Subject: Fenced robot cell for loading trays

Hello,

We are an integrator. A customer that turns steel parts wants about 12 fenced robot cells a year, each with a fixture table and roller conveyors. An operator sets blanks on the table and the robot puts them in trays. Today people do both and mix up batches.

Blanks are 50 mm across, 60 mm long and weigh 0.92 kg. Trays are 400 x 300 x 75 mm and hold twelve, 12 kg full. We need one blank every 20 s, with two batches kept in separate trays. The operator must load blanks and change trays from outside, with the gate shut. At least three trays should wait on each side of the operator, on something that rolls away for cleaning.

The table must take the customer's own fixtures: 16 mm clamping holes, at least 1,250 x 700 mm, 850 to 1,050 mm high, 2,000 N spread over it. The robot carries 10 kg, tool included, on an ISO 9409-1-31.5-4-M5 flange. It must keep its part if power or air fails, and nothing loose along the arm may snag. Arm makers have dropped models on us, so every arm part must be a catalogue item or made to a drawing that we hold.

Each cell goes to a different hall. Allow 4.8 x 3.7 m with doors shut, 1,200 kg in all, and floors up to 15 mm out of level. There is oil mist, 400 V three-phase with neutral and 3 kW to spare, and no compressed air. The fence must stand a 500 N push at 1.4 m. ISO 10218, ISO 13855 and ISO 13857 apply.

We can pay EUR 75,000 a cell. We know you as a firm with fabrication, machining, coating, wiring and assembly, and with outside foundries, moulders, forgers, printers and gear makers on call.

Regards,
Project purchasing

---

**What has to move, and past whom**

The blank is light. The hard part is that a person reaches into the same space as the arm many times an hour. Three loads size the structure: 10 kg on the outstretched arm, 2,000 N on the table, and 500 N against the fence.

**Table in front, lanes through the sides**

The arm stands near the middle of a fence 2,400 x 2,430 mm over post centres. The table fills an opening in the front wall. One tray lane leaves through each side wall, so each batch has its own. With both lanes on one side, a tray could be pushed into the wrong one.

A sliding door at the table would cost the operator two movements at every load, so a light curtain guards the opening. At full speed the arm needs about 0.25 s to brake, plus 52 ms of delays: 2,000 mm/s x 0.302 s = 604 mm. Beyond 500 mm ISO 13855 allows 1,600 mm/s, which gives 483 mm, but it asks at least 500 mm. The nearest nest is only 243 mm behind the curtain. Moving everything back by 260 mm would put the rear nests almost 1.2 m from the operator. Instead, every link is held to 250 mm/s within 700 mm of a curtain. Braking then takes an estimated 40 ms, and 2,000 x 0.092 = 184 mm is enough. On paper the 20 s cycle allows this.

**Trays that move by themselves**

Driven conveyors would need motors and guards, and the price speaks against them. The lanes fall by 5° on 50 mm rollers. A full tray is pulled by 12 x 9.81 x (0.087 - 0.02) = 8 N. Left free over 0.7 m, it would arrive with 5.6 J. Three eddy-current brake rollers, 30 N per m/s, hold it to 0.27 m/s and 0.4 J.

A solenoid pin holds the tray beside the arm and drops only while the button at that hatch is held. An acetal strip steers the tray against the far guide with 1.5 mm of play, so the arm needs no camera.

Two more lanes, without pin and strip, stand on casters beside the operator. Bolted slots set each end of every lane by 20 mm either way.

**An arm that reaches the far nest**

The trays slope, so the hand must tilt, and a four-axis arm cannot do that. Six axes it is. The farthest nest lies 982 mm out and needs the wrist 75 mm above the shoulder, 985 mm in all. An arm of 900 mm would miss it. Links of 560 and 540 mm, with a 35 mm offset, give 1,101 mm.

The buyer wants every arm part from a catalogue or on a drawing, so we build the arm and buy frameless motors, reducers, bearings and controller. Base, turret, upper arm, elbow and forearm are sand castings in A356. At 12 a year a wooden pattern pays and a die does not. Each has draft, 2 mm of stock on machined faces, and one core whose hollow is also the cable way. The six side covers are printed in PA12, which needs no mould.

The riser is a 200 x 6 mm square tube between 20 mm plates. Under J2's 750 N m peak it lets the wrist swing by 0.1 mm; a 100 x 4 tube would allow over 1 mm. The arm's seat is faced after welding.

**Torque, joint by joint**

- J1 and J2 have the same type of drive: 3.6 N m x 115 x 0.8 = 330 N m. The load alone, at the flange, asks 10 x 9.81 x 1.18 = 116 N m of J2; with the links it is an estimated 248. The brake holds 6 x 115 = 690. J1 carries no weight about its axis, and its 750 N m peak serves for braking.
- J3: 1.5 x 101 x 0.8 = 120 N m, against an estimated 91 held.
- J4: 50 N m, against 22 with the hand bent square.
- J5: 0.35 x 100 x 0.65 = 22.75 N m, taken as 22, which allows the load's centre about 140 mm in front of the flange.
- J6: 10 N m, which allows it 100 mm beside the axis, but not both distances at once.

Reducers with their own main bearings carry J1 to J4. At J2, J3 and J5 a ball bearing on the far side makes a fork; its inner ring slides, so the reducer alone locates the link. The J5 and J6 motors sit 135 and 210 mm back in the forearm and drive by belts, which keeps the wrist at 72 mm across.

**Holding a blank without air**

A spring closes the gripper with 200 N and air opens it. Two 120° vees with rubber pads hold 2 x 100 / sin 60° x 0.7 = 160 N along the blank, against 27 N at 3 g. A compressor stands on the station's shelf, since the halls have no air.

**Steelwork from tube and sheet**

Posts are 40 x 2 mm square tube and panel frames 25 x 1.5, sawn, drilled, welded and powder-coated. Extruded aluminium profile would need no welding but costs more per metre. A steel sleeve round each panel bolt keeps the thin walls from collapsing. Its 37 mm² yields at 8.7 kN, so these M8 bolts get 10 N m, about 6 kN, and not their full torque.

The table is 8 mm plate on 92 mm ribs, with 16 mm holes on a 75 mm grid. Only the holes that take the nests' fitted bolts are reamed. Rails, legs and cabinet are laser-cut and folded. Motor housings, end shields, shafts and trunnions are turned; an end shield gets its bearing seat and pilot in one chucking.

**Cables inside the arm**

The bundle runs through pipes in J1 and J4. At J2 and J3 it makes a clipped loop round a hollow trunnion, which opens and closes as the joint turns. Each motor has one line and is plugged before it enters its bore. Only the gripper's air hose is outside, as a spiral over the wrist.

**Assembly and service**

Motors are built aside. Then come riser, base, J1 drive and turret; the upper arm goes between the ears, its trunnion from the left and its drive from the right. Elbow, forearm and wrist follow, then covers and gripper. Side lanes, station, fence, cabinet and front lanes come after that. A 4 mm pin sets each joint's zero, and at J4 a gauge with two. The encoders' backup cell is changed from outside the base, and a release unit frees one brake at a time without mains.

**Check against the brief**

- One blank in 20 s: to be tested. Slow zones take about 9 s and fast moves 3 s. The table has four nests and a tray holds twelve, so three stops for loading and one for a tray change must fit into the 96 s left over from twelve blanks.
- Two batches apart, trays changed from outside: met. The arm stands still during both loading and tray changes. The rear nests lie 908 mm behind the curtain, so loading them from outside is to be tested; if it fails, they must move forward on the grid.
- Waiting trays: met, four a side, on casters.
- Table: met, 1,440 x 800 mm, 950 high. Under 2,000 N spread, the rear rail sees 1,120 x 1,350 / 8 / 3,470 = 54 MPa; the table's own 100 kg adds about 27, which makes 81 of the steel's 235.
- 10 kg: missed at J3; met at J2 and J4, and at J5 and J6 with the load's centre near the flange. J3 holds 91 N m with the load at the flange, and a load centred 140 mm in front of it adds 10 x 9.81 x 0.14 = 14, 105 in all. At a cautious 16 kPa in its air gap, the J3 motor gives 1.1 N m for long. The ratio of 101 makes only 89 of that. A ratio of 141 would make 1.1 x 141 x 0.8 = 124 and slow J3 from 340 to 255°/s, but we must first find a catalogue reducer of this size that has it; failing that, J3 needs a stronger motor and an elbow with room for it. By the same sum the J5 and J6 motors give about three quarters of their rating, 0.266 N m each: 0.266 x 100 x 0.65 = 17 N m at J5 and 0.266 x 50 x 0.65 = 8.6 at J6. A load centred as far out as above can't be held for long, so the manual's load chart ends, for 10 kg, at 90 mm in front of the flange or 85 mm beside the axis. The temperatures of all three must be watched on the first arm.
- Flange: met, four M5 on a 31.5 mm circle.
- Part kept without power or air: met by the spring for a dry blank, 160 N against 27. An oily one needs a friction of 27 / 231 = 0.12 at the pads, to be tested before release.
- Nothing loose along the arm: missed at the spiral hose, which the wrist's turning needs. A hose inside would take a new, hollow wrist, so we must ask the buyer whether the spiral may stay.
- Parts by catalogue or drawing: met once we hand the buyer the drawings; the two wrist reducers are catalogue gear sets in cases made to our drawing.
- Floor space: met, 4.32 x 3.33 m with casters swung out.
- Mass: estimated at 980 kg; to be weighed.
- Floor 15 mm out: met by the lanes, 20 mm either way, and by the station, whose feet screw out by 30. Riser, cabinet and fence feet need slotted steel shims of 1, 2 and 5 mm, enough to stack 15 mm at an anchor; these aren't in the model yet.
- Oil mist: lip seals and a cabinet gasket; to be tested. The gasket and the grommets are EPDM, which mineral oil swells, and must first become nitrile rubber; the arm's covers still need gaskets.
- Supply: met on ratings, 2,000 + 550 + 240 / 0.9 = 2,820 W; the compressor's starting current is to be tested.
- Fence push: met by posts and panels; the gate's lock is to be tested. If one post took it all, its lowest panel-bolt holes would see 207 MPa, under 235. One panel upright alone would see 500 x 1,050 x 435 / 1,485 / 974 = 158.
- Standards: the curtains' distances are met on paper; stopping times are to be measured. The arm has no mechanical stops and can reach the fence, so safety-rated limits and zones must hold it. ISO 13857 isn't shown: the zones must be set from its distances for reaching over the 2,005 mm fence and through its 25 x 50 mesh.
- EUR 75,000: not costed, which must be done before release. Gravity lanes, sand castings, printed covers and tube steelwork serve it.

The model that follows still has the weak J3 drive, and no hollow wrist. I won't release the arm until a drive that holds J3's load is drawn in and the buyer has answered about the hose.

design.py (build123d, millimetres) builds the pieces and their assembly, and ends with product, the parts list, where each made piece names the folder of its shop programs. Its other words: bodies: what moves as one, the first standing still; joins: how the copies of a body hold; joints: a tree, each at 0 in the pose drawn; stops: copies that meet at the end of a range; couples: gears, screws, belts and cables; cables: drawn only; order: each copy with the way it comes from, and how far; show: about six seconds of the product at work; stands: false if it is held, hung or bolted down; mounted: what a wall, door or bench holds; carries: the load of its use; yearly: how many are made in a year; spec: the ratings, loads, sizes and flows of such a product; drives: what moves each axis; tools: tool points with their payload. Part 1 of 7:

FILE: design.py
"""Fenced robot cell: an enclosed six-axis arm on a riser, a fixture table in a loading station, four gravity conveyors and a control cabinet."""
import functools
import math
from bisect import bisect
from collections import defaultdict, namedtuple
from itertools import accumulate

from build123d import *


# ---------------------------------------------------------------- Standard sizes
PITCH = {2.5: 0.45, 3: 0.5, 4: 0.7, 5: 0.8, 6: 1.0, 8: 1.25, 10: 1.5, 12: 1.75}
TAP_DRILL = {2.5: 2.05, 3: 2.5, 4: 3.3, 5: 4.2, 6: 5.0, 8: 6.8, 10: 8.5, 12: 10.2}
CLEAR = {2.5: 2.9, 3: 3.4, 4: 4.5, 5: 5.5, 6: 6.6, 8: 9, 10: 11, 12: 13.5}
CAP_HEAD = {2.5: (4.5, 2), 3: (5.5, 2.5), 4: (7, 3), 5: (8.5, 4), 6: (10, 5), 8: (13, 6), 10: (16, 8), 12: (18, 10)}  # ISO 4762: head, key
HEXAGON = {6: (10, 4, 5.2), 8: (13, 5.3, 6.8), 12: (18, 7.5, 10.8)}  # ISO 4017 and 4032: flats, head, nut
FLANGED = (17, 1.4, 8)  # M8 to DIN 6921 and 6923: flange, its thickness, height of head or nut
WASHERS = {3: (3.2, 7, 0.5), 6: (6.4, 12, 1.6), 10: (10.5, 20, 2), 12: (13, 24, 2.5)}  # ISO 7089
TAP_RUN_OUT = 3  # pitches of drilled hole under a blind thread
POINT = 0.3  # a 118 degree drill point, in diameters
DOWEL_FIT, DOWEL_LEAD_IN = 0.02, 0.3  # an ISO 2338 pin is so tight in one part, and so free in the other
DOWEL_SLOT = (0.5, 0.06)  # how much longer and wider than its pin
REAMING = 0.2  # left in a drilled hole, on the diameter; 0.5 where drills come in halves

X, Y, Z = Vector(1, 0, 0), Vector(0, 1, 0), Vector(0, 0, 1)
SIDES = (-1, 1)

# ---------------------------------------------------------------- Work: blanks go from the nests into trays, neither of which is part of the cell
BLANK_D, BLANK_H = 50, 60  # steel, 0.92 kg
TRAY_L, TRAY_W, TRAY_FLOOR = 300, 400, 10  # along and across a lane: Euro trays 400 x 300 x 75, always on three rollers
TRAY_PITCH = (80, 85)  # three rows of four blanks: a full tray weighs 12 kg

# ---------------------------------------------------------------- Guards: clear panes on tapping screws, and light curtains
PANE_T, PANE_HOLE, PANE_PILOT, PANE_SLOT = 5, 6, 3.8, 20
CURTAIN_D, CURTAIN_W, CURTAIN_END = 20, 28, 40  # its section, and its screws from its ends

# ---------------------------------------------------------------- Fence
CELL_W, CELL_D, FENCE_H = 2400, 2430, 2010  # over post centres
SIDE_POSTS = (0, 760, 1410, 1920, CELL_D)
DOOR_POSTS = (-370, 330)
OPENING_POST = 735
POST, POST_WALL = 40, 2
FOOT, FOOT_T, FOOT_ANCHORS = 125, 8, 90
SOCKET, SOCKET_WALL, SOCKET_H, SOCKET_BOLT = 50, 4, 120, 60
CAP_T = 3
BAR, BAR_WALL = 25, 1.5  # panel frames
PANEL_BOTTOM, PANEL_TOP, HATCH_BOTTOM = 150, 2005, 1000
BOLTS_ALONG_X, BOLTS_ALONG_Y = (320, 1805), (350, 1100, 1835)  # heights in the posts; an upright is turned over to change between them
WIRE, MESH_LAP = 2.5, 4
MESH_PITCH = (25, 50)  # every second level wire is left out
DOOR_GAP = 12
SLEEVE_D, SLEEVE_WALL, SLEEVE_HOLE = 11, 1.2, 12  # round each M8 bolt that crosses a tube
FOOT_SLEEVE = 45  # it stands on the post's far wall, and clamps that to the socket's
PANEL_H, HATCH_H = PANEL_TOP - PANEL_BOTTOM, PANEL_TOP - HATCH_BOTTOM
PANELS = {  # width and height of each kind
    "Front": (CELL_W / 2 - OPENING_POST - POST, PANEL_H),
    "Wide side": (SIDE_POSTS[1] - POST, PANEL_H),
    "Hatch": (SIDE_POSTS[2] - SIDE_POSTS[1] - POST, HATCH_H),
    "Narrow side": (SIDE_POSTS[3] - SIDE_POSTS[2] - POST, PANEL_H),
    "Rear left": (CELL_W / 2 + DOOR_POSTS[0] - POST, PANEL_H),
    "Rear right": (CELL_W / 2 - DOOR_POSTS[1] - POST, PANEL_H),
    "Door": (DOOR_POSTS[1] - DOOR_POSTS[0] - POST - 2 * DOOR_GAP, PANEL_H),
}
HINGE_D, HINGE_H, HINGE_PIN, HINGE_FIN = 16, 50, 8, 12  # weld-on hinge
GATE_HINGES, GATE_SWING = (500, 1600), 170
LOCK_W, LOCK_D, LOCK_Z, LOCK_AT = 36, 36, (-105, 35), 1100
LOCK_SCREWS, ACTUATOR_SCREWS, ACTUATOR_T, TONGUE = (-75, -30), (-13, 13), 12, (12, 3, 20)  # the tongue's width, thickness and way into the lock
KNOB_Z, STRIKES, STRIKE_T, BUFFER_D = 1200, (600, 1500), 6, 20
LATCH_X = POST / 2 + DOOR_GAP + BAR / 2  # the gate's latch upright, from the lock post
HATCH_CURTAIN_H = 320  # from the rollers up to the hatch panel
HATCH_CURTAIN_Z = HATCH_BOTTOM - 2 - HATCH_CURTAIN_H / 2
HATCH_PANE_TOP, HATCH_PANE_NOTCH, HATCH_PANE_SCREWS = 660, (570, 612), (200, 480, 640)  # under the rails and under the rollers
POST_BOX, POST_BOX_Z, POST_BOX_BUTTONS = (POST, 200, 44), 870, (65, -10, -65)  # control boxes on the posts: stop, request and reset
EAR, EAR_T = 22, 5  # a control box's two fixing ears

# ---------------------------------------------------------------- Conveyors
DECK_L, DECK_W, FALL = 1450, 490, 5
RAIL_H, RAIL_LIP, RAIL_T, GUIDE_H = 90, 35, 3, 100
ROLLER_D, ROLLER_L, AXLE_D, AXLE_L = 50, 480, 12, 510
ROLLERS, ROLLER_PITCH, FIRST_ROLLER, ROLLER_DROP = 18, 80, 70, 19
BRAKE_ROLLERS, BRAKE_AXLE_L, BRAKE_AXLE_THREAD = (2, 5, 8), DECK_W + 2 * RAIL_T - 1, 18  # from the low end: a tray is on one of them for its last 580
TIE_D, TIES, TIE_DROP = 20, (670, 1230), 66
DECK_Z = 621  # the rails' top at the low end, over the legs' lower ends
LEG_W, LEG_LIP, LEG_T, LEG_SPAN = 80, 40, 3, 560
LEG_X = {"Short": 180, "Tall": 1340}
LOWER_LEG_H, LEG_PLAY, LEG_LIFT = 390, 0.5, 60  # the upper channel ends so far above the foot
LEG_ROWS, LEG_HOLES, LEG_BOLTS, LEG_SLOT = 18, (70, 110, 150, 280, 320, 360), (110, 360), 40  # the slots set each end by 20 either way, and so the fall by 2 degrees
BRACKET_W, BRACKET_H, BRACKET_BOLTS, PIVOT_DROP, PIVOT_ARM = 190, 130, 140, 50, 40
LIP_BOLT = DECK_W / 2 + 21
LEG_TOP, RUNG_DROPS = 18, (135, 340)  # over and under the pivot
RUNG, RUNG_WALL = 40, 2
CROSS_TUBES, CROSS_TUBE_L = (320, 1150), 572
TRAY_STOP, STOPPER, STOPPER_SCREWS, STOP_PIN, STOP_PIN_UP, STOP_STROKE = 750, (40, 100, 42), 70, 16, 26, 25  # between two rollers of each inner conveyor
TRAY_AT, TRAY_PLAY = TRAY_STOP + (STOP_PIN + TRAY_L) / 2, 1.5  # the held tray's middle, and its play between rear guide and side strip
STRIP_W, STRIP_L, STRIP_LEAD_IN, STRIP_T, STRIP_Z, STRIP_SCREWS = DECK_W - TRAY_W - TRAY_PLAY, TRAY_L + 40, 220, 12, 28, (-200, 0, 200)
STOP_PAD, STOP_PAD_Z = (440, 60, 20), 48
BEAM_NOTCH, BEAM_NOTCH_AT, BEAM_SILL = 30, 487, 15  # lets a hatch's light curtain through the guides
FILLER_AT, FILLER_PLAY, FILLER_CORNER = 455, 0.5, 4  # the plate in each rail where it passes a hatch's pane
STOP_BAR, STOP_T, STOP_DROP, STOP_SCREWS, STOP_TIES = 25, 6, 130, (25, 65), (20, 80)
STOP_RIBS, STOP_RIB_H = 340, 100
PAD_L, PAD_W, PAD_T, CASTER_HOLES = 125, 95, 8, (80, 60)
SHOE_L, SHOE_W, SHOE_T = 170, 56, 6
CASTER_H, CASTER_TOP, WHEEL_D, WHEEL_W, TRAIL = 128, 3, 100, 32, 36
FRONT_CONVEYOR, INNER_CONVEYOR = (707, -450), (1680, 1085)  # their low ends

# ---------------------------------------------------------------- Loading station
TUBE, TUBE_WALL = 40, 2
STATION_X, STATION_FRONT, STATION_REAR, STATION_H = 695, -145, 740, 2000
LEG_BOTTOM, LEG_PLUG_T, LEVELLER_D = 55, 12, 80
SHELF_Z, SHELF_STRIPS, DECK_TOP, SHEET_T = 210, 4, 850, 2
CROSSBARS, LINKS = (1585, 1980), (980, 1980)
PANEL_X = 305
SPAN = 2 * STATION_X - TUBE
SIDE_SPAN = STATION_REAR - STATION_FRONT - TUBE
PANEL_BOX = (2 * PANEL_X - TUBE, CROSSBARS[1] - CROSSBARS[0] - TUBE)
PANEL_Z = sum(CROSSBARS) / 2
SCREEN, SCREEN_CUT, SCREEN_SCREWS, SCREEN_UP = (205, 145), (176, 116), (190, 130), 10
BUTTONS, BUTTON_HOLE = ((-78, -102), (78, -102)), 22.5  # IEC 60947-5-1 panel hole
BACK_SCREWS, BACK_PORT = 260, (245, 130)
CURTAIN_H, CURTAIN_Z = 710, (DECK_TOP + SHEET_T + CROSSBARS[0] - TUBE / 2) / 2  # it fills the opening from deck to crossbar
CURTAIN_PORT, SMALL_GROMMET = (662, -105), 8
SIDE_PANE_SCREWS, SIDE_PANE_LINK, SIDE_PANE_PORT = (1000, 1400, 1800), -45, (-77, 1948)
SHELF_PANE_X, SHELF_PANE_Y, SHELF_PANE_Z = (-450, 0, 450), (120, 380, 690), (350, 670)  # screws in the rear rails, side rails and rear legs
SHELF_LINES = {"motors": -200, "encoders": -160, "signals": -100, "supplies": -60, "air": 240}  # where each leaves the shelf at the rear
CORD_Y = 420  # the compressor's, at the side
TOWER_D, TOWER_BASE, LENS_H = 56, 30, 50
STATION_BOX, STATION_BOX_AT, STATION_BOX_SCREWS = (120, 70, 55), (560, -70), 90
TABLE_L, TABLE_W, TABLE_H, TABLE_T, SKIRT_T, TABLE_FRONT = 1440, 800, 100, 8, 6, 25
GRID, GRID_HOLE, GRID_COUNT = 75, 16, (18, 11)
RIBS = (-375, 0, 375)
TAB, TAB_T, TABS = 44, 10, (162.5, 612.5)
TABLE_Y, TABLE_Z = TABLE_FRONT + TABLE_W / 2, DECK_TOP + TABLE_H
NEST_D, NEST_H, NEST_BORE, NEST_DEPTH, NEST_LEAD_IN = 130, 25, BLANK_D + 0.5, 15, (2, 6)
FITTED_BOLT = (24, 11, 12, 18)  # ISO 7379, 16 x 12, M12: head, its height, shoulder, thread
NESTS = ((-4.5, 4.5), (-1.5, 4.5), (-1.5, -3.5), (4.5, -3.5))  # in grid pitches from the table's middle
PINS, PIN_D, PIN_H = ((-6.5, 5), (3.5, -3)), 12, 75
CONTROLLER, CONTROLLER_AT, CONTROLLER_HINGES = (600, 470, 500), (-310, 270), (35, 395)
CONTROLLER_STOP, PENDANT_SOCKET = (218, 425), (-55, 60)  # on its door
PENDANT, PENDANT_AT, PENDANT_GRIP, PENDANT_GLAND = (200, 300, 50), (-60, 190), 140, 25  # it stands in a cradle on the controller's door
CRADLE_H, CRADLE_WALL, CRADLE_PLAY = 60, 3, 1
COMPRESSOR, COMPRESSOR_AT = (360, 300, 260), (360, 155)
SHELF_RAILS = 380  # apart, under the controller
WIRE_HOLE, RIVET_NUT, ENTRY, ENTRY_Z = 20, (6, 10), 12, 58

# ---------------------------------------------------------------- Cabinet
CABINET_D, CABINET_W, CABINET_H, CABINET_T = 470, 630, 1400, 2
CABINET_AT = (1285, 390)  # the middle of its back
JAMB, REAR_LIP, ROOF_RIM, DOOR_W, DOOR_H, DOOR_D = 75, 25, 20, 510, 1290, 20
CABINET_HINGES, CABINET_SWING = (250, 1100), 150
LEAF_T, LEAF_OUT, LEAF_SCREWS = 3, 25, (12, 38)  # a hinge leaf's screws, beside and below its pin
ISOLATOR_AT = (-165, 1160)
GASKET_W, GASKET_T, DOOR_OFF = 12, 6, 4  # the door's rim squeezes the foam by a third
LATCH_AT, LATCH_REACH, LATCH_T = (-215, 0), 37, 4
LATCH_GRIP = DOOR_D + DOOR_OFF + CABINET_T
PEG_D, PEG_L, PEG_Y = 12, 40, 150  # 2 under the top sill, so the shut door can't be lifted off its pins
BLANK_HOLE, SIDE_BLANKS, ROOF_BLANKS = 6, (410, 1200), 434  # plugged holes for baying and lifting
EARTH_Z = {"cabinet": 150, "door": 400, "station": 110, "fence": 240}
BACKPLATE, BACKPLATE_T, BACKPLATE_SCREWS, SPACER_D, SPACER_H = (520, 1100), 3, (470, 1050), 20, 25
BACKPLATE_Z, DIN_RAILS, DIN_L, DIN_SCREWS = 780, (1100, 850, 600), 440, 410
CABINET_PORTS, CABINET_PORT_Z, GLAND = range(-180, 181, 60), 70, 25
GEAR = {  # width, height and depth; rail, and place along it
    "Breaker": ((54, 90, 70), 0, -150), "Control breaker": ((72, 90, 70), 0, -80), "Contactor": ((55, 85, 95), 0, 0), "Power supply": ((60, 125, 120), 1, -150),
    "PLC": ((130, 100, 75), 1, 0), "Lane relay": ((22.5, 100, 115), 1, 105), "Safety relay": ((45, 100, 115), 1, 140), "Brake relay": ((22.5, 100, 115), 1, 185),
    "Terminal strip": ((300, 55, 45), 2, 0),
}

# ---------------------------------------------------------------- Riser
ARM_AT = (0, INNER_CONVEYOR[1], 735)
RISER_BASE, RISER_ANCHORS, RISER_T, COLUMN, COLUMN_WALL = 400, 330, 20, 200, 6
RISER_TOP, RISER_TOP_T, RISER_SEAT, ARM_BOLTS = 260, RISER_T - 2, 210, 160  # the seat is faced after welding
RISER_CLAMPS = (236, 120)  # holes beside the seat, for the mill's table and for slings
ARM_DOWELS = [(-88, -45), (88, -45)]  # 8 x 20
GUSSET, GUSSET_T = (90, 180), 10
RELEASE_BOX, RELEASE_Z, RELEASE_KNOBS = (130, 160, 70), 560, 38  # the brake release, on the column's back

# ---------------------------------------------------------------- Arm: it faces -y
SHOULDER_Z, UPPER_ARM, ELBOW_OFFSET, FOREARM, WRIST = 340, 560, 35, 540, 80
STOCK, DRAFT = 2, 1.2  # on the castings' machined faces
LEAD_IN, PLAY = 0.5, 0.06  # chamfer at each seat; a pilot's clearance on the diameter

Motor = namedtuple("Motor", "body stator air_gap stack shaft bore bearing flange flange_t circle m count pilot nose brake brake_t screw lead plug")
MOTORS = {
    "Large": Motor(124, 108, 72, 36, 35, 27, (47, 7), 155, 8, 142, 6, 16, 90, 26, 88, 18, 4, 7, (22, 8.5, 18)),  # J1, J2
    "Medium": Motor(82, 68, 42, 32, 25, 19, (37, 7), 107, 7, 96, 5, 12, 66, 18, 62, 14, 3, 6, (18, 7.5, 14)),  # J3, J4
    "Small": Motor(52, 42, 24, 26, 10, 0, (19, 5), 67, 5, 60, 3, 4, 34, 15, 36, 14, 2.5, 4, (14, 6, 12)),  # J5, J6
}
SPIGOT, SHOULDER, ENCODER_T, FLAT, WAVE = 3, 2, 9, 1, 1
REAR_SPIGOT, INPUT_SEAL, SEAL_GRIP = 1.5, 4, 0.5  # centres a brake or an encoder; a reducer's input seals' section, and their lips' interference
Reducer = namedtuple("Reducer", "height flange_t case output circle m count depth pipe dowel dowel_r dowel_out")
REDUCERS = {"Large": Reducer(48, 12, 128, 100, 80, 10, 8, 15, (22, 25), (6, 16), 43, 7), "Medium": Reducer(34, 9, 85, 64, 48, 6, 10, 12, (15, 17.5), (4, 12), 28, 6)}
Fork = namedtuple("Fork", "size seat gap ear bore disc disc_t circle m count wall pin pin_bore bearing pilot flange pin_circle pin_m hub liner zero")
FORKS = {  # x of the motor's seat, the ears' inner and outer faces, the output disc, and the trunnion opposite
    "Shoulder": Fork("Large", 52, 68.5, 110, 158, 184, 7, 169, 5, 16, 81, 40, 32, (62, 12), 48, 78, 64, 5, 63, 35, (30, -52)),
    "Elbow": Fork("Medium", 44, 62.5, 87, 110, 134, 6, 122, 5, 8, 74, 30, 23, (42, 7), 36, 60, 48, 4, 57, 30, (31, -31)),
}
SEAT_WALL, FLANGE_T, COVER_WALL, COVER_FLOOR = 13, 5, 2.5, 6
TIGHT, SLIP = 0.02, 0.02  # on the diameter: a bored seat's interference (N7), and the play of a ring that slides or is bonded
SNAP_RINGS, SNAP_T = {(62, 12): (67.7, 1.7), (42, 7): (44.8, 1.3)}, 0.85  # ISO 464: outside, and distance from the bearing's face
END_FLOAT = 0.5  # between a trunnion's shoulder and its bearing: the reducer alone locates the link
LINK_DOWEL, DOWEL_OUT = (5, 12), 5
ZERO_PIN = 4  # each joint is at its zero when a pin of this size enters a reamed hole in both links (at J4, a gauge with two)
ZERO_J1, ZERO_J4, ZERO_J5, ZERO_J6 = 83.5, 174, 32.5, 240  # from the axis, along the elbow, from the axis, degrees

BASE_FOOT, BASE_FOOT_T, BASE_D, BASE_H, BASE_WALL, J1_SEAT = 200, 16, 184, 180, 7, 130
BASE_BOX, BASE_WINDOW, BASE_PLATE, BASE_PLATE_Z = (124, 135, 122), (88, 76), (120, 100, 6), 65
PLUG_Z, PLUG_SCREWS, PLUG_CUT, PLUG_FLANGE, PLUG_HOOD, PLUG_INSERT = -15, (103, 32), (86, 35), (113, 43, 4.5), (94, 62), 14  # a size 16B bulkhead housing and hood
BACKUP_BOARD, BACKUP_HOLES, BACKUP_Z, BACKUP_SOCKET = (50, 28), [(-21, 0), (21, 0)], 20, -9
CELL_BOX, CELL_BOX_Z, CELL_FLOOR, BACKUP_CELL = (84, 34, 30), 26, 3.5, (26.2, 50)  # for a C cell, IEC 60086
CELL_BOX_SCREWS, CELL_LID_SCREWS, CELL_LEAD = [(-29, 8), (29, 8)], [(-37.5, 0), (37.5, 0)], (-30.5, -7)
TURRET_Z, TURRET_FLOOR, EAR_R = 183, 198, 96
SADDLE = [(-100, 184), (-30, 237), (0, 238), (30, 237), (100, 184)]  # between the ears
CAP_H = 16
# Rows: place along the link, half width along the joint's axis, half depth, fullness
TURRET = [(177, 88, 88, 2), (192, 90, 89, 2.1), (225, 109, 90, 3), (262, 137, 91, 4.6), (300, 150, 94, 6), (335, 152, EAR_R, 6), (SHOULDER_Z + EAR_R, 152, EAR_R, 6)]
HUB_R, CHEEK_R = 88, 74
UPPER = [(-HUB_R, 66, HUB_R, 6), (8, 66, HUB_R, 6), (55, 66, 77, 5.4), (110, 66, 59, 4.4), (170, 71, 52, 4), (260, 85, 52, 4.4), (340, 103, 56, 5.4), (430, 117, 64, 6),
         (510, 120, 72, 6), (UPPER_ARM - 6, 120, 74, 6), (UPPER_ARM + CHEEK_R, 120, 74, 6)]
CROTCH = [(-80, 337), (-12, 435), (0, 435.5), (12, 435), (80, 337)]
WINDOW, WINDOW_FLOOR, CABLE_WAY = (408, 450, 26), 8, 36  # under the cheek covers
CROWN = [(0, 0), (0.3, 0.3), (0.56, 1.1), (0.78, 3.2), (0.93, 7.5), (1, 14)]  # a cover's edge: part of its height, inset
CHEEK_COVER = (362, 44, UPPER_ARM, 71, 21, 1.5)  # centre and radius of each end, height, run-out
CHEEK_SCREWS = [(374, -23), (374, 23), (486, -41), (486, 41)]
J4_SEAT, NOSE_END = 146, 182
ELBOW = [(-72, -66, 78, 60, 5), (6, -66, 78, 60, 5), (45, -58, 88, 60, 4.4), (90, -38, 96, 60, 3), (135, -28, 98, 62, 2.1), (188, -27, 97, 62, 2)]  # place, bottom, top, half width, fullness
COLLAR_D, COLLAR_T, COLLAR_PILOT, COLLAR_SCREWS, COLLAR_DOWEL, NECK_T = 124, 12, 76, (96, 40), 49, 10
TINE_GAP, TINE_FACE, TINE_R, TINE_WALL, THROAT = 31, 39, 38.5, 7, 472
FORE = [(193, 62, 62, 2), (214, 61, 59, 2.1), (260, 57, 43, 3.4), (310, 56, 38.5, 5), (460, 56, 38, 6), (FOREARM - 5, 57, TINE_R, 6), (FOREARM + TINE_R, 57, TINE_R, 6)]
TINE_COVER = (298, 36.6, FOREARM, 37.4, 24, 0.2)
TINE_SCREWS = [(283, -10), (283, 10), (486, -22), (486, 22)]
BELTS = {"J5": 135, "J6": 210}  # centre distances
TEETH, BELT_PITCH, BELT_W, PULLEY_W = 30, 3, 6, 8
BELT_TAKE_UP = 0.5  # each wrist motor slides so far either way under its screws, to set its belt
PULLEY_D = TEETH * BELT_PITCH / math.pi - 0.76
VALVE_AT, VALVE_SCREWS, VALVE_BOARD, VALVE_BOARD_AT, VALVE_HOLES = (322, -16), 36, (50, 22), (322, 13), [(-21, 0), (21, 0)]
TINE_PORT, PORT_D, HOSE_PORT = (361, 0), 14, 368
WRIST_D, WRIST_FLAT, WRIST_FACE, WRIST_WALL = 72, 29.5, 46, 17
J5_BODY, J5_OUTPUT, J5_CIRCLE, J5_RECESS, J5_DOWEL = 52, 34, 22, 2, 13.5
J5_WELL, J5_GAP = 24, 0.5  # the reducer's nose reaches into a well in the wrist, whose floor lies so far from the middle
J5_SEAL, J5_BEARING, J5_GEARS = (37, 44, 2.5), (35, 47, 6), (43.2, 5, 12.5)  # bore, outside, width; the gear set's pitch circle, tooth width and length
J5_INPUT_BEARING, J5_PILOT_BEARING = (10, 15, 4), (5, 10, 4)  # 6700 and MR105
WRIST_BEARING, WRIST_PILOT, WRIST_FLANGE, WRIST_CIRCLE = (30, 42, 7), 36, 56, 46
J6_CASE, J6_GRIP, J6_CIRCLE, J6_PILOT, J6_BOX, J6_BOX_FLAT = 59, 23, 51, 40, 30, 12.5  # the flat passes the J5 output screws' heads
TOOL_D, TOOL_CIRCLE, TOOL_PILOT = 40, 31.5, 20  # ISO 9409-1-31.5-4-M5
ADAPTER_D, ADAPTER_T = 58, 11
GRIPPER, GRIPPER_SCREWS, JAW_AT, JAW_STROKE, JAW_SCREWS = (64, 32, 24), (42, 21), 21, 6, 10
GRIPPER_DOWELS, JAW_W, JAW_UP, JAW_PLAY = [(-24.5, 0), (24.5, 0)], 8, 2, 0.1
FINGER_X, FINGER_H, FINGER_W, FINGER_FOOT, FINGER_KEY = (-14, 18), 34, 36, 6, 1.5  # a groove under its foot straddles the jaw
VEE, VEE_ROOT, VEE_LEAD_IN, GRIP_STROKE = 120, 6, 1, 4  # the pads meet a blank after so much of a jaw's stroke
FINGER_PAD, FINGER_PAD_AT = (15, 20, 1.5), (12.5, 22.5)  # along a flank from the vee's apex, and up
GRIP_DEPTH = FINGER_H - FINGER_FOOT - 4 - 3  # the fingers take so much of a blank, whose face stays 3 off their M4 screws' heads

# ---------------------------------------------------------------- Harness: each line's diameter, and its place in the round bundle and in the flat one
HARNESS = {
    "J2": (7, (6.5, 0), (9, 0)), "J3": (5.5, (-2, 7), (1.5, 3)), "J4": (5.5, (-2, -7), (1.5, -3)), "J5": (4.5, (-7.8, 2.4), (-4, 2.4)),
    "J6": (4.5, (-7.8, -2.4), (-4, -2.4)), "air": (4, (-2.3, 0), (-8.5, 2.1)), "valve": (3, (3.6, 7.6), (-8.5, -2)),
}
EARTH_WIRE = "#6aa832 plastic"
BOND = (2, (3.6, -7.6), (-6.6, 5.1))  # the same for the earth wire of 1.5 mm2 that runs from link to link
LUG_T, LUG_REACH, LUG_BARREL = 1, 7, (4, 8)  # its flag terminals
BASE_EARTH, MOTOR_EARTH = (-20, -57), 45  # earth screws: under the connector plate, and in degrees on each end shield
IN_J4_PIPE = {"J5": (3, 3), "J6": (-3, 3), "air": (3, -3), "valve": (-3, -3), "earth": (-0.5, -5.7)}
Loop = namedtuple("Loop", "radius entry lead heading x clip")  # a service loop round a trunnion: its entry's radius, the straight into the bore and its angle
LOOPS = {"Shoulder": Loop(55, 32, 24, 90, (95, 110), (26, 13)), "Elbow": Loop(50, 24, 21, 0, (94.5, 94.5), (17, 13))}
CLIP_SCREW, LINER_WALL = 11, {"Shoulder": 2, "Elbow": 1.5}
COIL_D, COIL_TURNS, COIL_PITCH, COIL_Z = 28, 6, 8, 57  # the gripper's spiral hose, which gives 450 for J5 and a turn of J6 either way


# ================================================================ Modelling helpers
def at(point, z=Z, x=None):
    """A place at point, with its z along z and its x along x."""
    z = Vector(z)
    return Plane(origin=point, z_dir=z, x_dir=x if x is not None else (Y if abs(z.X) > 0.9 else X)).location


def ring_of(circle, count, start=0):
    """Points on a bolt circle."""
    return [(circle / 2 * math.cos(math.radians(start + 360 * k / count)), circle / 2 * math.sin(math.radians(start + 360 * k / count))) for k in range(count)]


def corners(a, b):
    """The four corners of a rectangle a by b about the origin."""
    return [(-a / 2, -b / 2), (a / 2, -b / 2), (a / 2, b / 2), (-a / 2, b / 2)]


def spun(profile):
    """The solid that a profile of (radius, z) sweeps about Z."""
    points = [(r, 0, z) for k, (r, z) in enumerate(profile) if (r, z) != profile[k - 1]]
    return Solid.revolve(Face(Wire.make_polygon(points)), 360, Axis.Z)


def turn(profile, place=Location(), mode=Mode.ADD):
    """Revolves a profile of (radius, z) into the part that is being built."""
    add(spun(profile).moved(place), mode=mode)


def ring(bore, outside, z0, z1, place=Location(), mode=Mode.ADD):
    """A ring or, with no bore, a disc."""
    turn([(bore / 2, z0), (outside / 2, z0), (outside / 2, z1), (bore / 2, z1)], place, mode)


def block(x0, x1, y0, y1, z0, z1, r=0, mode=Mode.ADD, place=Location()):
    """A block between six faces, with its upright edges rounded by r."""
    with BuildSketch(Plane.XY.offset(z0)) as plan:
        with Locations(((x0 + x1) / 2, (y0 + y1) / 2)):
            RectangleRounded(abs(x1 - x0), abs(y1 - y0), r) if r else Rectangle(abs(x1 - x0), abs(y1 - y0))
    extrude(plan.sketch.moved(place), z1 - z0, mode=mode)


def drill(place, spots, d, depth, blind=False):
    """Holes at spots of a place's xy plane, down its z."""
    cutter = spun([(0, -depth - POINT * d * blind), (d / 2, -depth), (d / 2, 0), (0, 0)])
    add([cutter.moved(place * Pos(*spot)) for spot in spots], mode=Mode.SUBTRACT)


def tap(place, spots, m, depth):
    """Blind threads, plain at their major diameter, with the tap drill's run-out under them."""
    core, floor = TAP_DRILL[m], depth + TAP_RUN_OUT * PITCH[m]
    cutter = spun([(0, -floor - POINT * core), (core / 2, -floor), (core / 2, -depth), (m / 2, -depth), (m / 2, 0), (0, 0)])
    add([cutter.moved(place * Pos(*spot)) for spot in spots], mode=Mode.SUBTRACT)


def reaming_drill(d):
    return round(d) - (REAMING if d < 13 else 0.5)


def reaming_depth(depth, through):
    """How deep the drill goes before the reamer."""
    return depth + (1 if through else 0.5)


def ream(place, spots, d, depth, through, lead_in):
    core, c, floor = reaming_drill(d), DOWEL_LEAD_IN * lead_in, reaming_depth(depth, through)
    bottom = [(0, -floor), (d / 2, -floor)] if through else [(0, -floor - POINT * core), (core / 2, -floor), (d / 2, -floor)]
    cutter = spun([*bottom, (d / 2, -c), (d / 2 + c, 0), (0, 0)])
    add([cutter.moved(place * Pos(*spot)) for spot in spots], mode=Mode.SUBTRACT)


def tube(size, wall, length):
    """Cold-formed square tube (EN 10219) along Z."""
    with BuildSketch() as walls:
        RectangleRounded(size, size, 2 * wall)
        RectangleRounded(size - 2 * wall, size - 2 * wall, wall, mode=Mode.SUBTRACT)
    extrude(walls.sketch, length)


def folded(points, t):
    """The section of a sheet whose outer face runs through points, turning left at each; inside radius t."""
    points = [Vector(*p) for p in points]
    left = [Z.cross((b - a).normalized()) for a, b in zip(points, points[1:])]
    shift = [left[0], *((a + b) / (1 + a.dot(b)) for a, b in zip(left, left[1:])), left[-1]]
    inner = [p + s * t for p, s in zip(points, shift)]
    face = Face(Wire.make_polygon(points + inner[::-1]))
    for spots, radius in ((points[1:-1], 2 * t), (inner[1:-1], t)):
        face = face.fillet_2d(radius, [v for v in face.vertices() if any((Vector(v) - s).length < 1e-6 for s in spots)])
    return face


def plate(length, width, t, r=0, holes=(), d=0):
    """A flat blank about the origin, from z = 0 up."""
    with BuildSketch() as blank:
        RectangleRounded(length, width, r) if r else Rectangle(length, width)
        if holes:
            with Locations(*holes):
                Circle(d / 2, mode=Mode.SUBTRACT)
    extrude(blank.sketch, t)


# Machined features. Each lies in the xy plane of its place and goes down its z.
Flat = namedtuple("Flat", "name place box rise")  # box: x0, x1, y0, y1; rise: how much may stand over it
Bore = namedtuple("Bore", "name place d depth cored lead_in rise", defaults=(0, True, 0))
Window = namedtuple("Window", "name place size r depth")
Holes = namedtuple("Holes", "name place spots d depth rise floor", defaults=(0, False))  # floor: flat-bottomed
Taps = namedtuple("Taps", "name place spots m depth through", defaults=(False,))
Reams = namedtuple("Reams", "name place spots d depth through lead_in", defaults=(False, True))
Slot = namedtuple("Slot", "name place length width depth through")  # along x; a blind one has a lead-in


def dowel_slot(name, place, spot, d, depth, through=False, centre=(0, 0)):
    """A dowel beside a pilot, or beside another dowel, only sets the angle about that centre: it goes into a slot that points there."""
    return Slot(name, place * at(spot, Z, Vector(spot) - Vector(centre)), d + DOWEL_SLOT[0], d + DOWEL_SLOT[1], depth, through)


def machine(features):
    """Cuts machined features into the part that is being built."""
    for f in features:
        if isinstance(f, Flat):
            block(*f.box, 0, f.rise, 0, Mode.SUBTRACT, f.place)
        elif isinstance(f, Bore):
            r, c = f.d / 2, LEAD_IN * f.lead_in
            turn([(0, -f.depth), (r, -f.depth), (r, -c), (r + c, 0), (r + c, f.rise), (0, f.rise)], f.place, Mode.SUBTRACT)
        elif isinstance(f, Window):
            block(-f.size[0] / 2, f.size[0] / 2, -f.size[1] / 2, f.size[1] / 2, -f.depth, 0, f.r, Mode.SUBTRACT, f.place)
        elif isinstance(f, Holes):
            drill(f.place * Pos(0, 0, f.rise), f.spots, f.d, f.depth + f.rise)
        elif isinstance(f, Reams):
            ream(*f[1:])
        elif isinstance(f, Slot):
            with BuildSketch() as outline:
                SlotOverall(f.length, f.width)
            extrude(outline.sketch.moved(f.place), -f.depth - f.through, mode=Mode.SUBTRACT)
            if not f.through:
                with BuildSketch() as mouth:
                    SlotOverall(f.length + 2 * DOWEL_LEAD_IN, f.width + 2 * DOWEL_LEAD_IN)
                extrude(mouth.sketch.moved(f.place * Rot(180, 0, 0)), DOWEL_LEAD_IN, taper=45, mode=Mode.SUBTRACT)
        else:
            drill(f.place, f.spots, f.m, f.depth + 1) if f.through else tap(f.place, f.spots, f.m, f.depth)


def cross_holes(way, size, heights, d, depth=None):
    """Holes across a tube that stands along Z, from its side toward way: through both walls, unless a depth is given."""
    return Holes("cross holes", at(way * size / 2, way, Z), [(z, 0) for z in heights], d, depth or size)


def wall_screws(way, size, heights, m, sleeve=None):
    """Holes for screws that clamp a tube's far wall alone; their heads, or sleeves under them, go through the near one."""
    return [cross_holes(way, size, heights, CLEAR[m]), cross_holes(way, size, heights, sleeve or CAP_HEAD[m][0] + 2, size / 4)]


def pane_pilots(way, size, heights, both=False):
    """Holes for the tapping screws of a pane or a control box; in both walls of a tube that is fitted either way round."""
    return cross_holes(way, size, heights, PANE_PILOT, size if both else size / 4)


def planned(features):
    return [t for f in features if isinstance(f, Taps) for t in threads(f.place, f.spots, f.m, f.depth)]


# ================================================================ Standard parts
def make_cap_screw(m, length):
    head, key = CAP_HEAD[m]
    tip = min(0.12 * m, 0.6)
    with BuildPart() as screw:
        turn([(0, -length), (m / 2 - tip, -length), (m / 2, tip - length), (m / 2, 0), (head / 2, 0), (head / 2, m), (0, m)])
        with BuildSketch(Plane.XY.offset(m)):
            RegularPolygon(key / 2, 6, major_radius=False)
        extrude(amount=-0.55 * m, mode=Mode.SUBTRACT)
    return screw.part


def make_washer_screw(m, length):
    """A cap screw with a captive hardened washer, which spreads its pull over aluminium; z = 0 is under the washer."""
    _, outside, t = WASHERS[m]
    with BuildPart() as screw:
        add(make_cap_screw(m, length).moved(Pos(0, 0, t)))
        ring(0, outside, 0, t)
    return screw.part


def make_one_way_screw():
    """The ramps beside its slot, which throw a driver out backwards, aren't drawn."""
    with BuildPart() as screw:
        turn([(0, -12), (1.9, -12), (2.5, -11.4), (2.5, 0), (4.25, 0), (4.25, 2.5), (3.4, 3.3), (0, 3.3)])
        block(-5, 5, -0.6, 0.6, 2, 3.3, 0, Mode.SUBTRACT)
    return screw.part


def make_tapping_screw():
    with BuildPart() as screw:
        turn([(0, -13), (0.5, -13), (2.4, -9.2), (2.4, 0), (4.55, 0), (4.55, 2.3), (3.05, 4), (0, 4)])
    return screw.part


def make_dowel(d, length):
    r, c = d / 2, d / 10
    with BuildPart() as dowel:
        turn([(0, 0), (r - c, 0), (r, c), (r, length - c), (r - c, length), (0, length)])
    return dowel.part


def make_hex_bolt(m, length):
    with BuildPart() as bolt:
        with BuildSketch():
            RegularPolygon(HEXAGON[m][0] / 2, 6, major_radius=False)
        extrude(amount=HEXAGON[m][1])
        ring(0, m, -length, 0)
    return bolt.part


def make_nut(m):
    with BuildPart() as nut:
        with BuildSketch():
            RegularPolygon(HEXAGON[m][0] / 2, 6, major_radius=False)
            Circle(m / 2, mode=Mode.SUBTRACT)
        extrude(amount=HEXAGON[m][2])
    return nut.part


def make_flange_bolt(length):
    """An M8 bolt with a serrated flange or, with no length, its nut."""
    d, t, height = FLANGED
    with BuildPart() as bolt:
        with BuildSketch():
            RegularPolygon(HEXAGON[8][0] / 2, 6, major_radius=False)
        extrude(amount=height)
        ring(0, d, 0, t)
        ring(0, 8, -length, height, mode=Mode.ADD if length else Mode.SUBTRACT)
    return bolt.part


def make_washer(m):
    bore, outside, t = WASHERS[m]
    with BuildPart() as washer:
        ring(bore, outside, 0, t)
    return washer.part


def make_bearing_ring(bore, outside, width, inner):
    """One ring of a deep groove ball bearing; the balls, drawn as one band, go with the outer one and run in the inner one's groove."""
    race = bore + 0.32 * (outside - bore)
    with BuildPart() as half:
        if inner:
            ring(bore, race, 0, width)
            ring(race - 1.2, race, width / 3, 2 * width / 3, mode=Mode.SUBTRACT)
        else:
            ring(race + 0.5, outside, 0, width)
            ring(race - 1.1, outside, width / 3 + 0.03, 2 * width / 3 - 0.03)
    return half.part


def thread(m, start, end, male=False, pitch=None):
    return {"male": male, "d": m, "pitch": pitch or PITCH[m], "from": list(start), "to": list(end)}


def threads(place, spots, m, depth):
    """The tapped holes at spots of a place's xy plane, down its z."""
    return [thread(m, (place * Pos(x, y, 0)).position, (place * Pos(x, y, -depth)).position) for x, y in spots]


# ================================================================ Fence
def curtain_screws(z, height):
    return [z + k * (height / 2 - CURTAIN_END) for k in SIDES]


def over_foot(heights):
    return [z - FOOT_T for z in heights]


def ear_holes(size):
    return [(0, k * (size[1] + EAR) / 2) for k in SIDES]


POST_BOX_SCREWS = over_foot(POST_BOX_Z + z for _, z in ear_holes(POST_BOX))
FOOT_CUTS = wall_screws(X, POST, [SOCKET_BOLT], 8, SLEEVE_HOLE)
POST_CUTS = [*FOOT_CUTS, cross_holes(X, POST, over_foot(BOLTS_ALONG_X), SLEEVE_HOLE), cross_holes(Y, POST, over_foot(BOLTS_ALONG_Y), SLEEVE_HOLE)]
HATCH_POST_CUTS = [*FOOT_CUTS, POST_CUTS[-1], *wall_screws(-Y, POST, over_foot(curtain_screws(HATCH_CURTAIN_Z, HATCH_CURTAIN_H)), 5),
                   pane_pilots(X, POST, over_foot(HATCH_PANE_SCREWS) + POST_BOX_SCREWS, True)]
LOCK_POST_CUTS = [*POST_CUTS[:-1], *wall_screws(Y, POST, over_foot(LOCK_AT + z for z in LOCK_SCREWS), 5), pane_pilots(Y, POST, POST_BOX_SCREWS)]
SOCKET_CUTS = wall_screws(X, SOCKET, [SOCKET_BOLT], 8, SLEEVE_HOLE)
UPRIGHT_CUTS = [cross_holes(X, BAR, [z - PANEL_BOTTOM for z in BOLTS_ALONG_Y], SLEEVE_HOLE)]
HATCH_CUTS = [cross_holes(X, BAR, [z - HATCH_BOTTOM for z in BOLTS_ALONG_Y[1:]], SLEEVE_HOLE)]
LATCH_CUTS = [cross_holes(X, BAR, [KNOB_Z - PANEL_BOTTOM], SLEEVE_HOLE), *wall_screws(-X, BAR, [LOCK_AT + z - PANEL_BOTTOM for z in ACTUATOR_SCREWS], 5)]


def make_post(cuts):
    with BuildPart() as post:
        tube(POST, POST_WALL, FENCE_H - FOOT_T - CAP_T)
        machine(cuts)
    return post.part


def make_foot_plate():
    with BuildPart() as foot:
        plate(FOOT, FOOT, FOOT_T, 10, corners(FOOT_ANCHORS, FOOT_ANCHORS), CLEAR[10])
    return foot.part


def make_foot_socket():
    with BuildPart() as socket:
        tube(SOCKET, SOCKET_WALL, SOCKET_H)
        machine(SOCKET_CUTS)
    return socket.part


def make_sleeve(length):
    """It takes a bolt's pull off the tubes' thin walls."""
    with BuildPart() as sleeve:
        ring(SLEEVE_D - 2 * SLEEVE_WALL, SLEEVE_D, 0, length)
    return sleeve.part


def make_tube_cap():
    inside = POST / 2 - POST_WALL
    with BuildPart() as cap:
        plate(POST, POST, CAP_T, 2 * POST_WALL)
        block(-inside, inside, -inside, inside, -12, 0, POST_WALL)
    return cap.part


def make_panel_upright(cuts):
    with BuildPart() as upright:
        tube(BAR, BAR_WALL, PANEL_H)
        machine(cuts)
    return upright.part


def make_hatch_upright():
    with BuildPart() as upright:
        tube(BAR, BAR_WALL, HATCH_H)
        machine(HATCH_CUTS)
    return upright.part


def make_panel_rail(kind):
    with BuildPart() as rail:
        tube(BAR, BAR_WALL, PANELS[kind][0] - 2 * BAR)
    return rail.part


def make_mesh(kind):
    """Flat wires of the round ones' section in one plane."""
    width, height = (size - 2 * (BAR - MESH_LAP) for size in PANELS[kind])
    across, up = (int((size - 2 * BAR) // pitch) for size, pitch in zip((width, height), MESH_PITCH))
    with BuildPart() as mesh:
        with BuildSketch():
            with GridLocations(MESH_PITCH[0], 0, across + 1, 1):
                Rectangle(WIRE, height)
            with GridLocations(0, MESH_PITCH[1], 1, up + 1):
                Rectangle(width, WIRE)
        extrude(amount=0.8 * WIRE)
    return mesh.part


def mesh_grams(kind):
    return round(0.0385 * math.prod(PANELS[kind]) * sum(1 / pitch for pitch in MESH_PITCH))


def make_hinge_pin():
    with BuildPart() as half:
        turn([(0, -HINGE_H), (HINGE_D / 2, -HINGE_H), (HINGE_D / 2, 0), (HINGE_PIN / 2, 0), (HINGE_PIN / 2, 30), (0, 30)])
        block(0, HINGE_FIN, -3, 3, -HINGE_H, -1)
    return half.part


def make_hinge_barrel():
    with BuildPart() as half:
        ring(0, HINGE_D, 0, HINGE_H)
        block(0, HINGE_FIN, -3, 3, 1, HINGE_H)
        ring(0, HINGE_PIN + 0.1, 0, 32, mode=Mode.SUBTRACT)
    return half.part


def make_hinge_block():
    """It carries a hinge's barrel across the gate's gap."""
    with BuildPart() as packer:
        plate(BAR, BAR, HINGE_H - 2)
    return packer.part


def make_gate_knob():
    with BuildPart() as knob:
        turn([(0, -38), (4, -38), (4, 0), (8, 0), (8, 22), (20, 30), (20, 40), (14, 46), (0, 46)])
    return knob.part


GATE_LOCK = "guard-locking interlock switch 24 V, two channels, coded tongue, with escape release and padlock eye"
LOCK_FACE, BUFFER_H = 12, (POST - BAR) / 2
LOCK_HOLES, ACTUATOR_HOLES = ([(0, -z) for z in heights] for heights in (LOCK_SCREWS, ACTUATOR_SCREWS))


def make_gate_lock():
    """Its slot is 2 deeper than the tongue goes: the buffers stop the gate, and the switch takes no blow."""
    w, t, reach = TONGUE
    with BuildPart() as lock:
        block(-LOCK_W / 2, LOCK_W / 2, -LOCK_D, 0, *LOCK_Z, 3)
        block(0, LATCH_X + BAR / 2, -LOCK_D, -LOCK_FACE, -20, 20)
        block(LATCH_X - w / 2 - 4, LATCH_X + w / 2 + 4, -LOCK_FACE - reach - 2, -LOCK_FACE, -t / 2 - 0.5, t / 2 + 0.5, 0, Mode.SUBTRACT)
        drill(at((0, 0, 0), Y), LOCK_HOLES, 5, 12)
    return lock.part


def make_gate_actuator():
    w, t, reach = TONGUE
    with BuildPart() as actuator:
        block(-BAR / 2 + 3, BAR / 2 - 3, -ACTUATOR_T, 0, -20, 20, 2)
        block(-w / 2, w / 2, -BUFFER_H - LOCK_FACE - reach, 0, -t / 2, t / 2, 2)
        drill(at((0, 0, 0), Y), ACTUATOR_HOLES, 5, ACTUATOR_T)
    return actuator.part


STRIKE_CUTS = [Taps("buffer", Pos(0, 0, STRIKE_T), [(0, 0)], 6, STRIKE_T, True)]


def make_gate_strike():
    """It reaches from the lock post across the gate's gap; its buffer is at the origin."""
    with BuildPart() as strike:
        block(-LATCH_X - POST / 2 + 2 * POST_WALL, BAR / 2, -POST / 2, POST / 2, 0, STRIKE_T, 5)
        machine(STRIKE_CUTS)
    return strike.part


def make_gate_buffer():
    with BuildPart() as buffer:
        turn([(0, -10), (3, -10), (3, 0), (BUFFER_D / 2, 0), (BUFFER_D / 2 - 1, BUFFER_H), (0, BUFFER_H)])
    return buffer.part


def make_light_curtain(height):
    with BuildPart() as curtain:
        block(0, CURTAIN_D, -CURTAIN_W / 2, CURTAIN_W / 2, -height / 2, height / 2, 3)
        drill(at((0, 0, 0), -X, Z), [(z, 0) for z in curtain_screws(0, height)], 5, 14)
    return curtain.part

ACCESS_BOX = "control box for 40 posts: emergency stop with two break contacts and yellow legend, two push buttons, 24 V 3 A"
INSIDE_BOX = "control box for 40 posts: emergency stop with two break contacts and yellow legend, 24 V 3 A"


def make_control_box(size):
    """Its back is z = 0, and y points up."""
    with BuildPart() as box:
        plate(*size, 5)
        plate(EAR, size[1] + 2 * EAR, EAR_T, 5, ear_holes(size), CLEAR[5])
    return box.part


HATCH_SPAN = SIDE_POSTS[2] - SIDE_POSTS[1]
HATCH_PANE_HOLES = [(k * HATCH_SPAN / 2, z) for k in SIDES for z in HATCH_PANE_SCREWS]


def make_hatch_pane():
    """It shuts the bay under and beside a conveyor; y is the height over the floor."""
    half, rails, rollers = HATCH_SPAN / 2 + POST / 2 - 5, DECK_W / 2 + RAIL_LIP + 5, DECK_W / 2 - 5
    with BuildPart() as pane:
        block(-half, half, PANEL_BOTTOM, HATCH_PANE_TOP, 0, PANE_T, 5)
        block(-rails, rails, HATCH_PANE_NOTCH[1], HATCH_BOTTOM, 0, PANE_T, 0, Mode.SUBTRACT)
        for k in SIDES:
            block(k * rollers, k * rails, HATCH_PANE_NOTCH[0], HATCH_BOTTOM, 0, PANE_T, 3, Mode.SUBTRACT)
        drill(Pos(0, 0, PANE_T), HATCH_PANE_HOLES, PANE_HOLE, PANE_T)
    return pane.part


# ================================================================ Conveyors
def bracket_s(kind):
    """How far along the rails a leg's bracket sits."""
    return (LEG_X[kind] - (RAIL_H + PIVOT_DROP) * math.sin(math.radians(FALL))) / math.cos(math.radians(FALL))


def pivot_z(kind):
    return DECK_Z + bracket_s(kind) * math.sin(math.radians(FALL)) - (RAIL_H + PIVOT_DROP) * math.cos(math.radians(FALL))


ROLLER_S = [FIRST_ROLLER + k * ROLLER_PITCH for k in range(ROLLERS)]
LIP_HOLES = [*(bracket_s(kind) + k * BRACKET_BOLTS / 2 for kind in LEG_X for k in SIDES), *CROSS_TUBES, TRAY_STOP]


def rail(side):
    """A channel whose web's inner face is y = 0 and whose top is z = 0."""
    lip = RAIL_LIP * side
    with BuildPart() as channel:
        extrude(Plane.YZ * folded([(lip, 0), (0, 0), (0, -RAIL_H), (lip, -RAIL_H)][::side], RAIL_T), DECK_L, dir=X)
        web = at((0, RAIL_T, 0), Y)
        drill(web, [(s, ROLLER_DROP) for s in ROLLER_S], AXLE_D + 0.3, 2 * RAIL_T)
        drill(web, [(s, TIE_DROP) for s in TIES] + [(STOP_BAR / 2, drop) for drop in STOP_SCREWS], CLEAR[8], 2 * RAIL_T)
        drill(Pos(0, (LIP_BOLT - DECK_W / 2) * side, RAIL_T - RAIL_H), [(s, 0) for s in LIP_HOLES], CLEAR[8], RAIL_T)
    return channel.part


def make_left_rail():
    return rail(1)


def make_right_rail():
    return rail(-1)


def make_guide(notched_side=0):
    with BuildPart() as guide:
        extrude(Plane.YZ * folded([(0, GUIDE_H), (0, 0), (RAIL_LIP - 7, 0)], RAIL_T), DECK_L / 2, both=True)
        if notched_side:
            s = notched_side * (BEAM_NOTCH_AT - DECK_L / 2)
            block(s - BEAM_NOTCH / 2, s + BEAM_NOTCH / 2, 0, RAIL_T, BEAM_SILL, GUIDE_H, 0, Mode.SUBTRACT)
            drill(at((notched_side * (TRAY_AT - DECK_L / 2), 0, STRIP_Z), -Y), [(s, 0) for s in STRIP_SCREWS], CLEAR[5], RAIL_T)
    return guide.part


def make_rail_filler():
    """It keeps an arm from reaching along a rail's channel, under the light curtain (ISO 13857); x = 0 lies on the web."""
    half = RAIL_H / 2 - RAIL_T - FILLER_PLAY
    with BuildPart() as filler:
        block(0, RAIL_LIP - RAIL_T, -half, half, 0, RAIL_T)
        chamfer(filler.edges().filter_by(Axis.Z).group_by(Axis.X)[0], FILLER_CORNER)
    return filler.part


STRIP_CUTS = [Taps("guide screws", at((0, 0, STRIP_T / 2), -Y), [(s, 0) for s in STRIP_SCREWS], 5, 15)]


def make_side_strip():
    """On a lane's front guide, it steers a tray from either end against the rear guide: every place in the tray is then known within 2."""
    with BuildPart() as strip:
        with BuildSketch():
            half = [(STRIP_L / 2 + STRIP_LEAD_IN, 0), (STRIP_L / 2 + STRIP_LEAD_IN, 5), (STRIP_L / 2, STRIP_W)]
            Polygon(*half, *((-x, y) for x, y in half[::-1]), align=None)
        extrude(amount=STRIP_T)
        machine(STRIP_CUTS)
    return strip.part


TIE_CUTS = [Taps("rail screw", end, [(0, 0)], 8, 20) for end in (Pos(0, 0, DECK_W), Rot(180, 0, 0))]


def make_tie():
    with BuildPart() as tie:
        ring(0, TIE_D, 0, DECK_W)
        machine(TIE_CUTS)
    return tie.part


def make_roller():
    with BuildPart() as roller:
        ring(AXLE_D + 0.1, ROLLER_D, -ROLLER_L / 2, ROLLER_L / 2)
        ring(0, ROLLER_D - 3, 15 - ROLLER_L / 2, ROLLER_L / 2 - 15, mode=Mode.SUBTRACT)
    return roller.part


def make_roller_axle():
    with BuildPart() as axle:
        ring(0, AXLE_D, -AXLE_L / 2, AXLE_L / 2)
        for side in SIDES:
            ring(0, AXLE_D + 6, side * (ROLLER_L / 2 + 0.2), side * DECK_W / 2)
    return axle.part


# The fall, less 2 % of rolling loss, pulls a full tray with 8 N: a brake roller holds it to 0.27 m/s, and it meets the end stop with 0.4 J.
# The brake's force goes with the speed, so an empty tray still runs
BRAKE_ROLLER = "eddy-current brake roller 50 x 480, 30 N per m/s, axle tapped M8, 30 kg"
BRAKE_AXLE_ENDS = [at((0, 0, k * BRAKE_AXLE_L / 2), Z * k) for k in SIDES]


def make_brake_axle():
    """Bolted to both rails, it takes the torque of the brake cartridge."""
    with BuildPart() as axle:
        ring(0, AXLE_D, -BRAKE_AXLE_L / 2, BRAKE_AXLE_L / 2)
        ring(0, ROLLER_D - 4, -40, 40)
        for side, end in zip(SIDES, BRAKE_AXLE_ENDS):
            ring(0, AXLE_D + 6, side * (ROLLER_L / 2 + 0.2), side * DECK_W / 2)
            drill(end, [(0, 0)], 8, BRAKE_AXLE_THREAD)
    return axle.part


STOP_POST_CUTS = [Taps("rail screws", at((0, -STOP_BAR / 2, STOP_DROP), -Y), [(0, -drop) for drop in STOP_SCREWS], 8, STOP_BAR, True)]


def make_stop_post():
    with BuildPart() as post:
        plate(STOP_BAR, STOP_BAR, STOP_DROP + GUIDE_H)
        machine(STOP_POST_CUTS)
    return post.part


def make_stop_tie():
    with BuildPart() as tie:
        tube(BAR, BAR_WALL, DECK_W - 2 * STOP_BAR)
    return tie.part


def make_stop_plate():
    with BuildPart() as stop:
        plate(DECK_W - 10, GUIDE_H, STOP_T, 3)
    return stop.part


def make_stop_pad():
    with BuildPart() as pad:
        plate(*STOP_PAD)
    return pad.part


def make_stop_rib():
    with BuildPart() as rib:
        with BuildSketch():
            Polygon((0, 0), (STOP_BAR, 0), (STOP_BAR, STOP_RIB_H), (STOP_BAR - STOP_T, STOP_RIB_H), align=None)
        extrude(amount=STOP_T)
    return rib.part


CROSS_TUBE_CUTS = wall_screws(Y, RUNG, [CROSS_TUBE_L / 2 + k * LIP_BOLT for k in SIDES], 8)
STOP_BRIDGE_CUTS = [*CROSS_TUBE_CUTS, *wall_screws(Y, RUNG, [(CROSS_TUBE_L + STRIP_W + k * STOPPER_SCREWS) / 2 for k in SIDES], 6)]


def make_cross_tube(cuts):
    with BuildPart() as cross:
        tube(RUNG, RUNG_WALL, CROSS_TUBE_L)
        machine(cuts)
    return cross.part


# The tray stop holds a tray under the arm. Its pin is down, 5 under the rollers, only while the button at that hatch is held: the full tray rolls out
# and parks 117 clear of the light curtain, and an empty one is pushed in by hand
TRAY_STOPPER = "solenoid stop actuator with tray sensor, 24 V 20 W, 16 pin, 25 stroke, 60 N, raised by its spring, for trays to 40 kg"
STOPPER_HOLES = [(0, k * STOPPER_SCREWS / 2) for k in SIDES]
STOP_COLLAR = (4 + STOP_STROKE, 10 + STOP_STROKE)


def make_stopper_body():
    with BuildPart() as stopper:
        plate(*STOPPER, 4)
        ring(0, STOP_PIN + 10, 0, RAIL_H - 2)
        ring(0, STOP_PIN + 0.1, STOP_COLLAR[1], RAIL_H, mode=Mode.SUBTRACT)
        ring(0, STOP_PIN + 4.2, STOP_COLLAR[0] - STOP_STROKE, STOP_COLLAR[1], mode=Mode.SUBTRACT)
        drill(Rot(180, 0, 0), STOPPER_HOLES, 6, 10)
    return stopper.part


def make_stopper_pin():
    r, top = STOP_PIN / 2, RAIL_H + STOP_PIN_UP
    with BuildPart() as pin:
        turn([(0, STOP_COLLAR[0]), (r + 2, STOP_COLLAR[0]), (r + 2, STOP_COLLAR[1]), (r, STOP_COLLAR[1]), (r, top - 1), (r - 1, top), (0, top)])
    return pin.part


def make_leg_bracket():
    """Its web's inner face is y = 0, its top z = 0; the slot lets the deck tilt."""
    with BuildPart() as bracket:
        extrude(Plane.YZ * folded([(RAIL_T, -BRACKET_H), (RAIL_T, 0), (-RAIL_LIP, 0)], RAIL_T), BRACKET_W / 2, both=True)
        with BuildSketch(Plane.XZ):
            for side in SIDES:
                Polygon(*[(side * BRACKET_W / 2, -30), (side * LEG_W / 2, 25 - BRACKET_H), (side * LEG_W / 2, -BRACKET_H), (side * BRACKET_W / 2, -BRACKET_H)][::side], align=None)
            with Locations((0, -PIVOT_DROP)):
                Circle(CLEAR[8] / 2)
            with Locations((0, -PIVOT_DROP - PIVOT_ARM)):
                SlotCenterToCenter(14, CLEAR[8])
        extrude(amount=-RAIL_T, mode=Mode.SUBTRACT)
        drill(Pos(0, LIP_BOLT - LEG_SPAN / 2, 0), [(k * BRACKET_BOLTS / 2, 0) for k in SIDES], CLEAR[8], RAIL_T)
    return bracket.part


LEG_FIXINGS = [(k * LEG_ROWS, -z) for k, z in zip(SIDES, LEG_BOLTS)]


def leg_section(width, back):
    return folded([(width / 2, -LEG_LIP), (width / 2, back), (-width / 2, back), (-width / 2, -LEG_LIP)], LEG_T)


def make_leg(kind):
    """The upper channel, whose back is y = 0; its slots slide under the lower channel's bolts, to set height and fall."""
    top = pivot_z(kind)
    with BuildPart() as leg:
        extrude(Pos(0, 0, LEG_LIFT) * leg_section(LEG_W, 0), round(top + LEG_TOP) - LEG_LIFT, dir=Z)
        drill(at((0, 0, 0), Y), [(0, -top), (0, PIVOT_ARM - top)], CLEAR[8], LEG_T)
        with BuildSketch(Plane.XZ):
            with Locations(*((k * LEG_ROWS, z) for k in SIDES for z in LEG_BOLTS)):
                SlotCenterToCenter(LEG_SLOT, CLEAR[8], rotation=90)
        extrude(amount=LEG_T, mode=Mode.SUBTRACT)
    return leg.part


def make_lower_leg():
    with BuildPart() as leg:
        extrude(leg_section(LEG_W + 2 * (LEG_T + LEG_PLAY), LEG_T), LOWER_LEG_H, dir=Z)
        drill(at((0, LEG_T, 0), Y), [(k * LEG_ROWS, -z) for k in SIDES for z in LEG_HOLES], CLEAR[8], LEG_T)
    return leg.part


def make_rung():
    with BuildPart() as rung:
        tube(RUNG, RUNG_WALL, LEG_SPAN - 2 * LEG_T)
    return rung.part


PAD_CUTS = [Taps("caster bolts", Pos(0, 0, PAD_T), corners(*CASTER_HOLES), 8, PAD_T, True)]


def make_caster_pad():
    with BuildPart() as pad:
        plate(PAD_L, PAD_W, PAD_T, 8)
        machine(PAD_CUTS)
    return pad.part
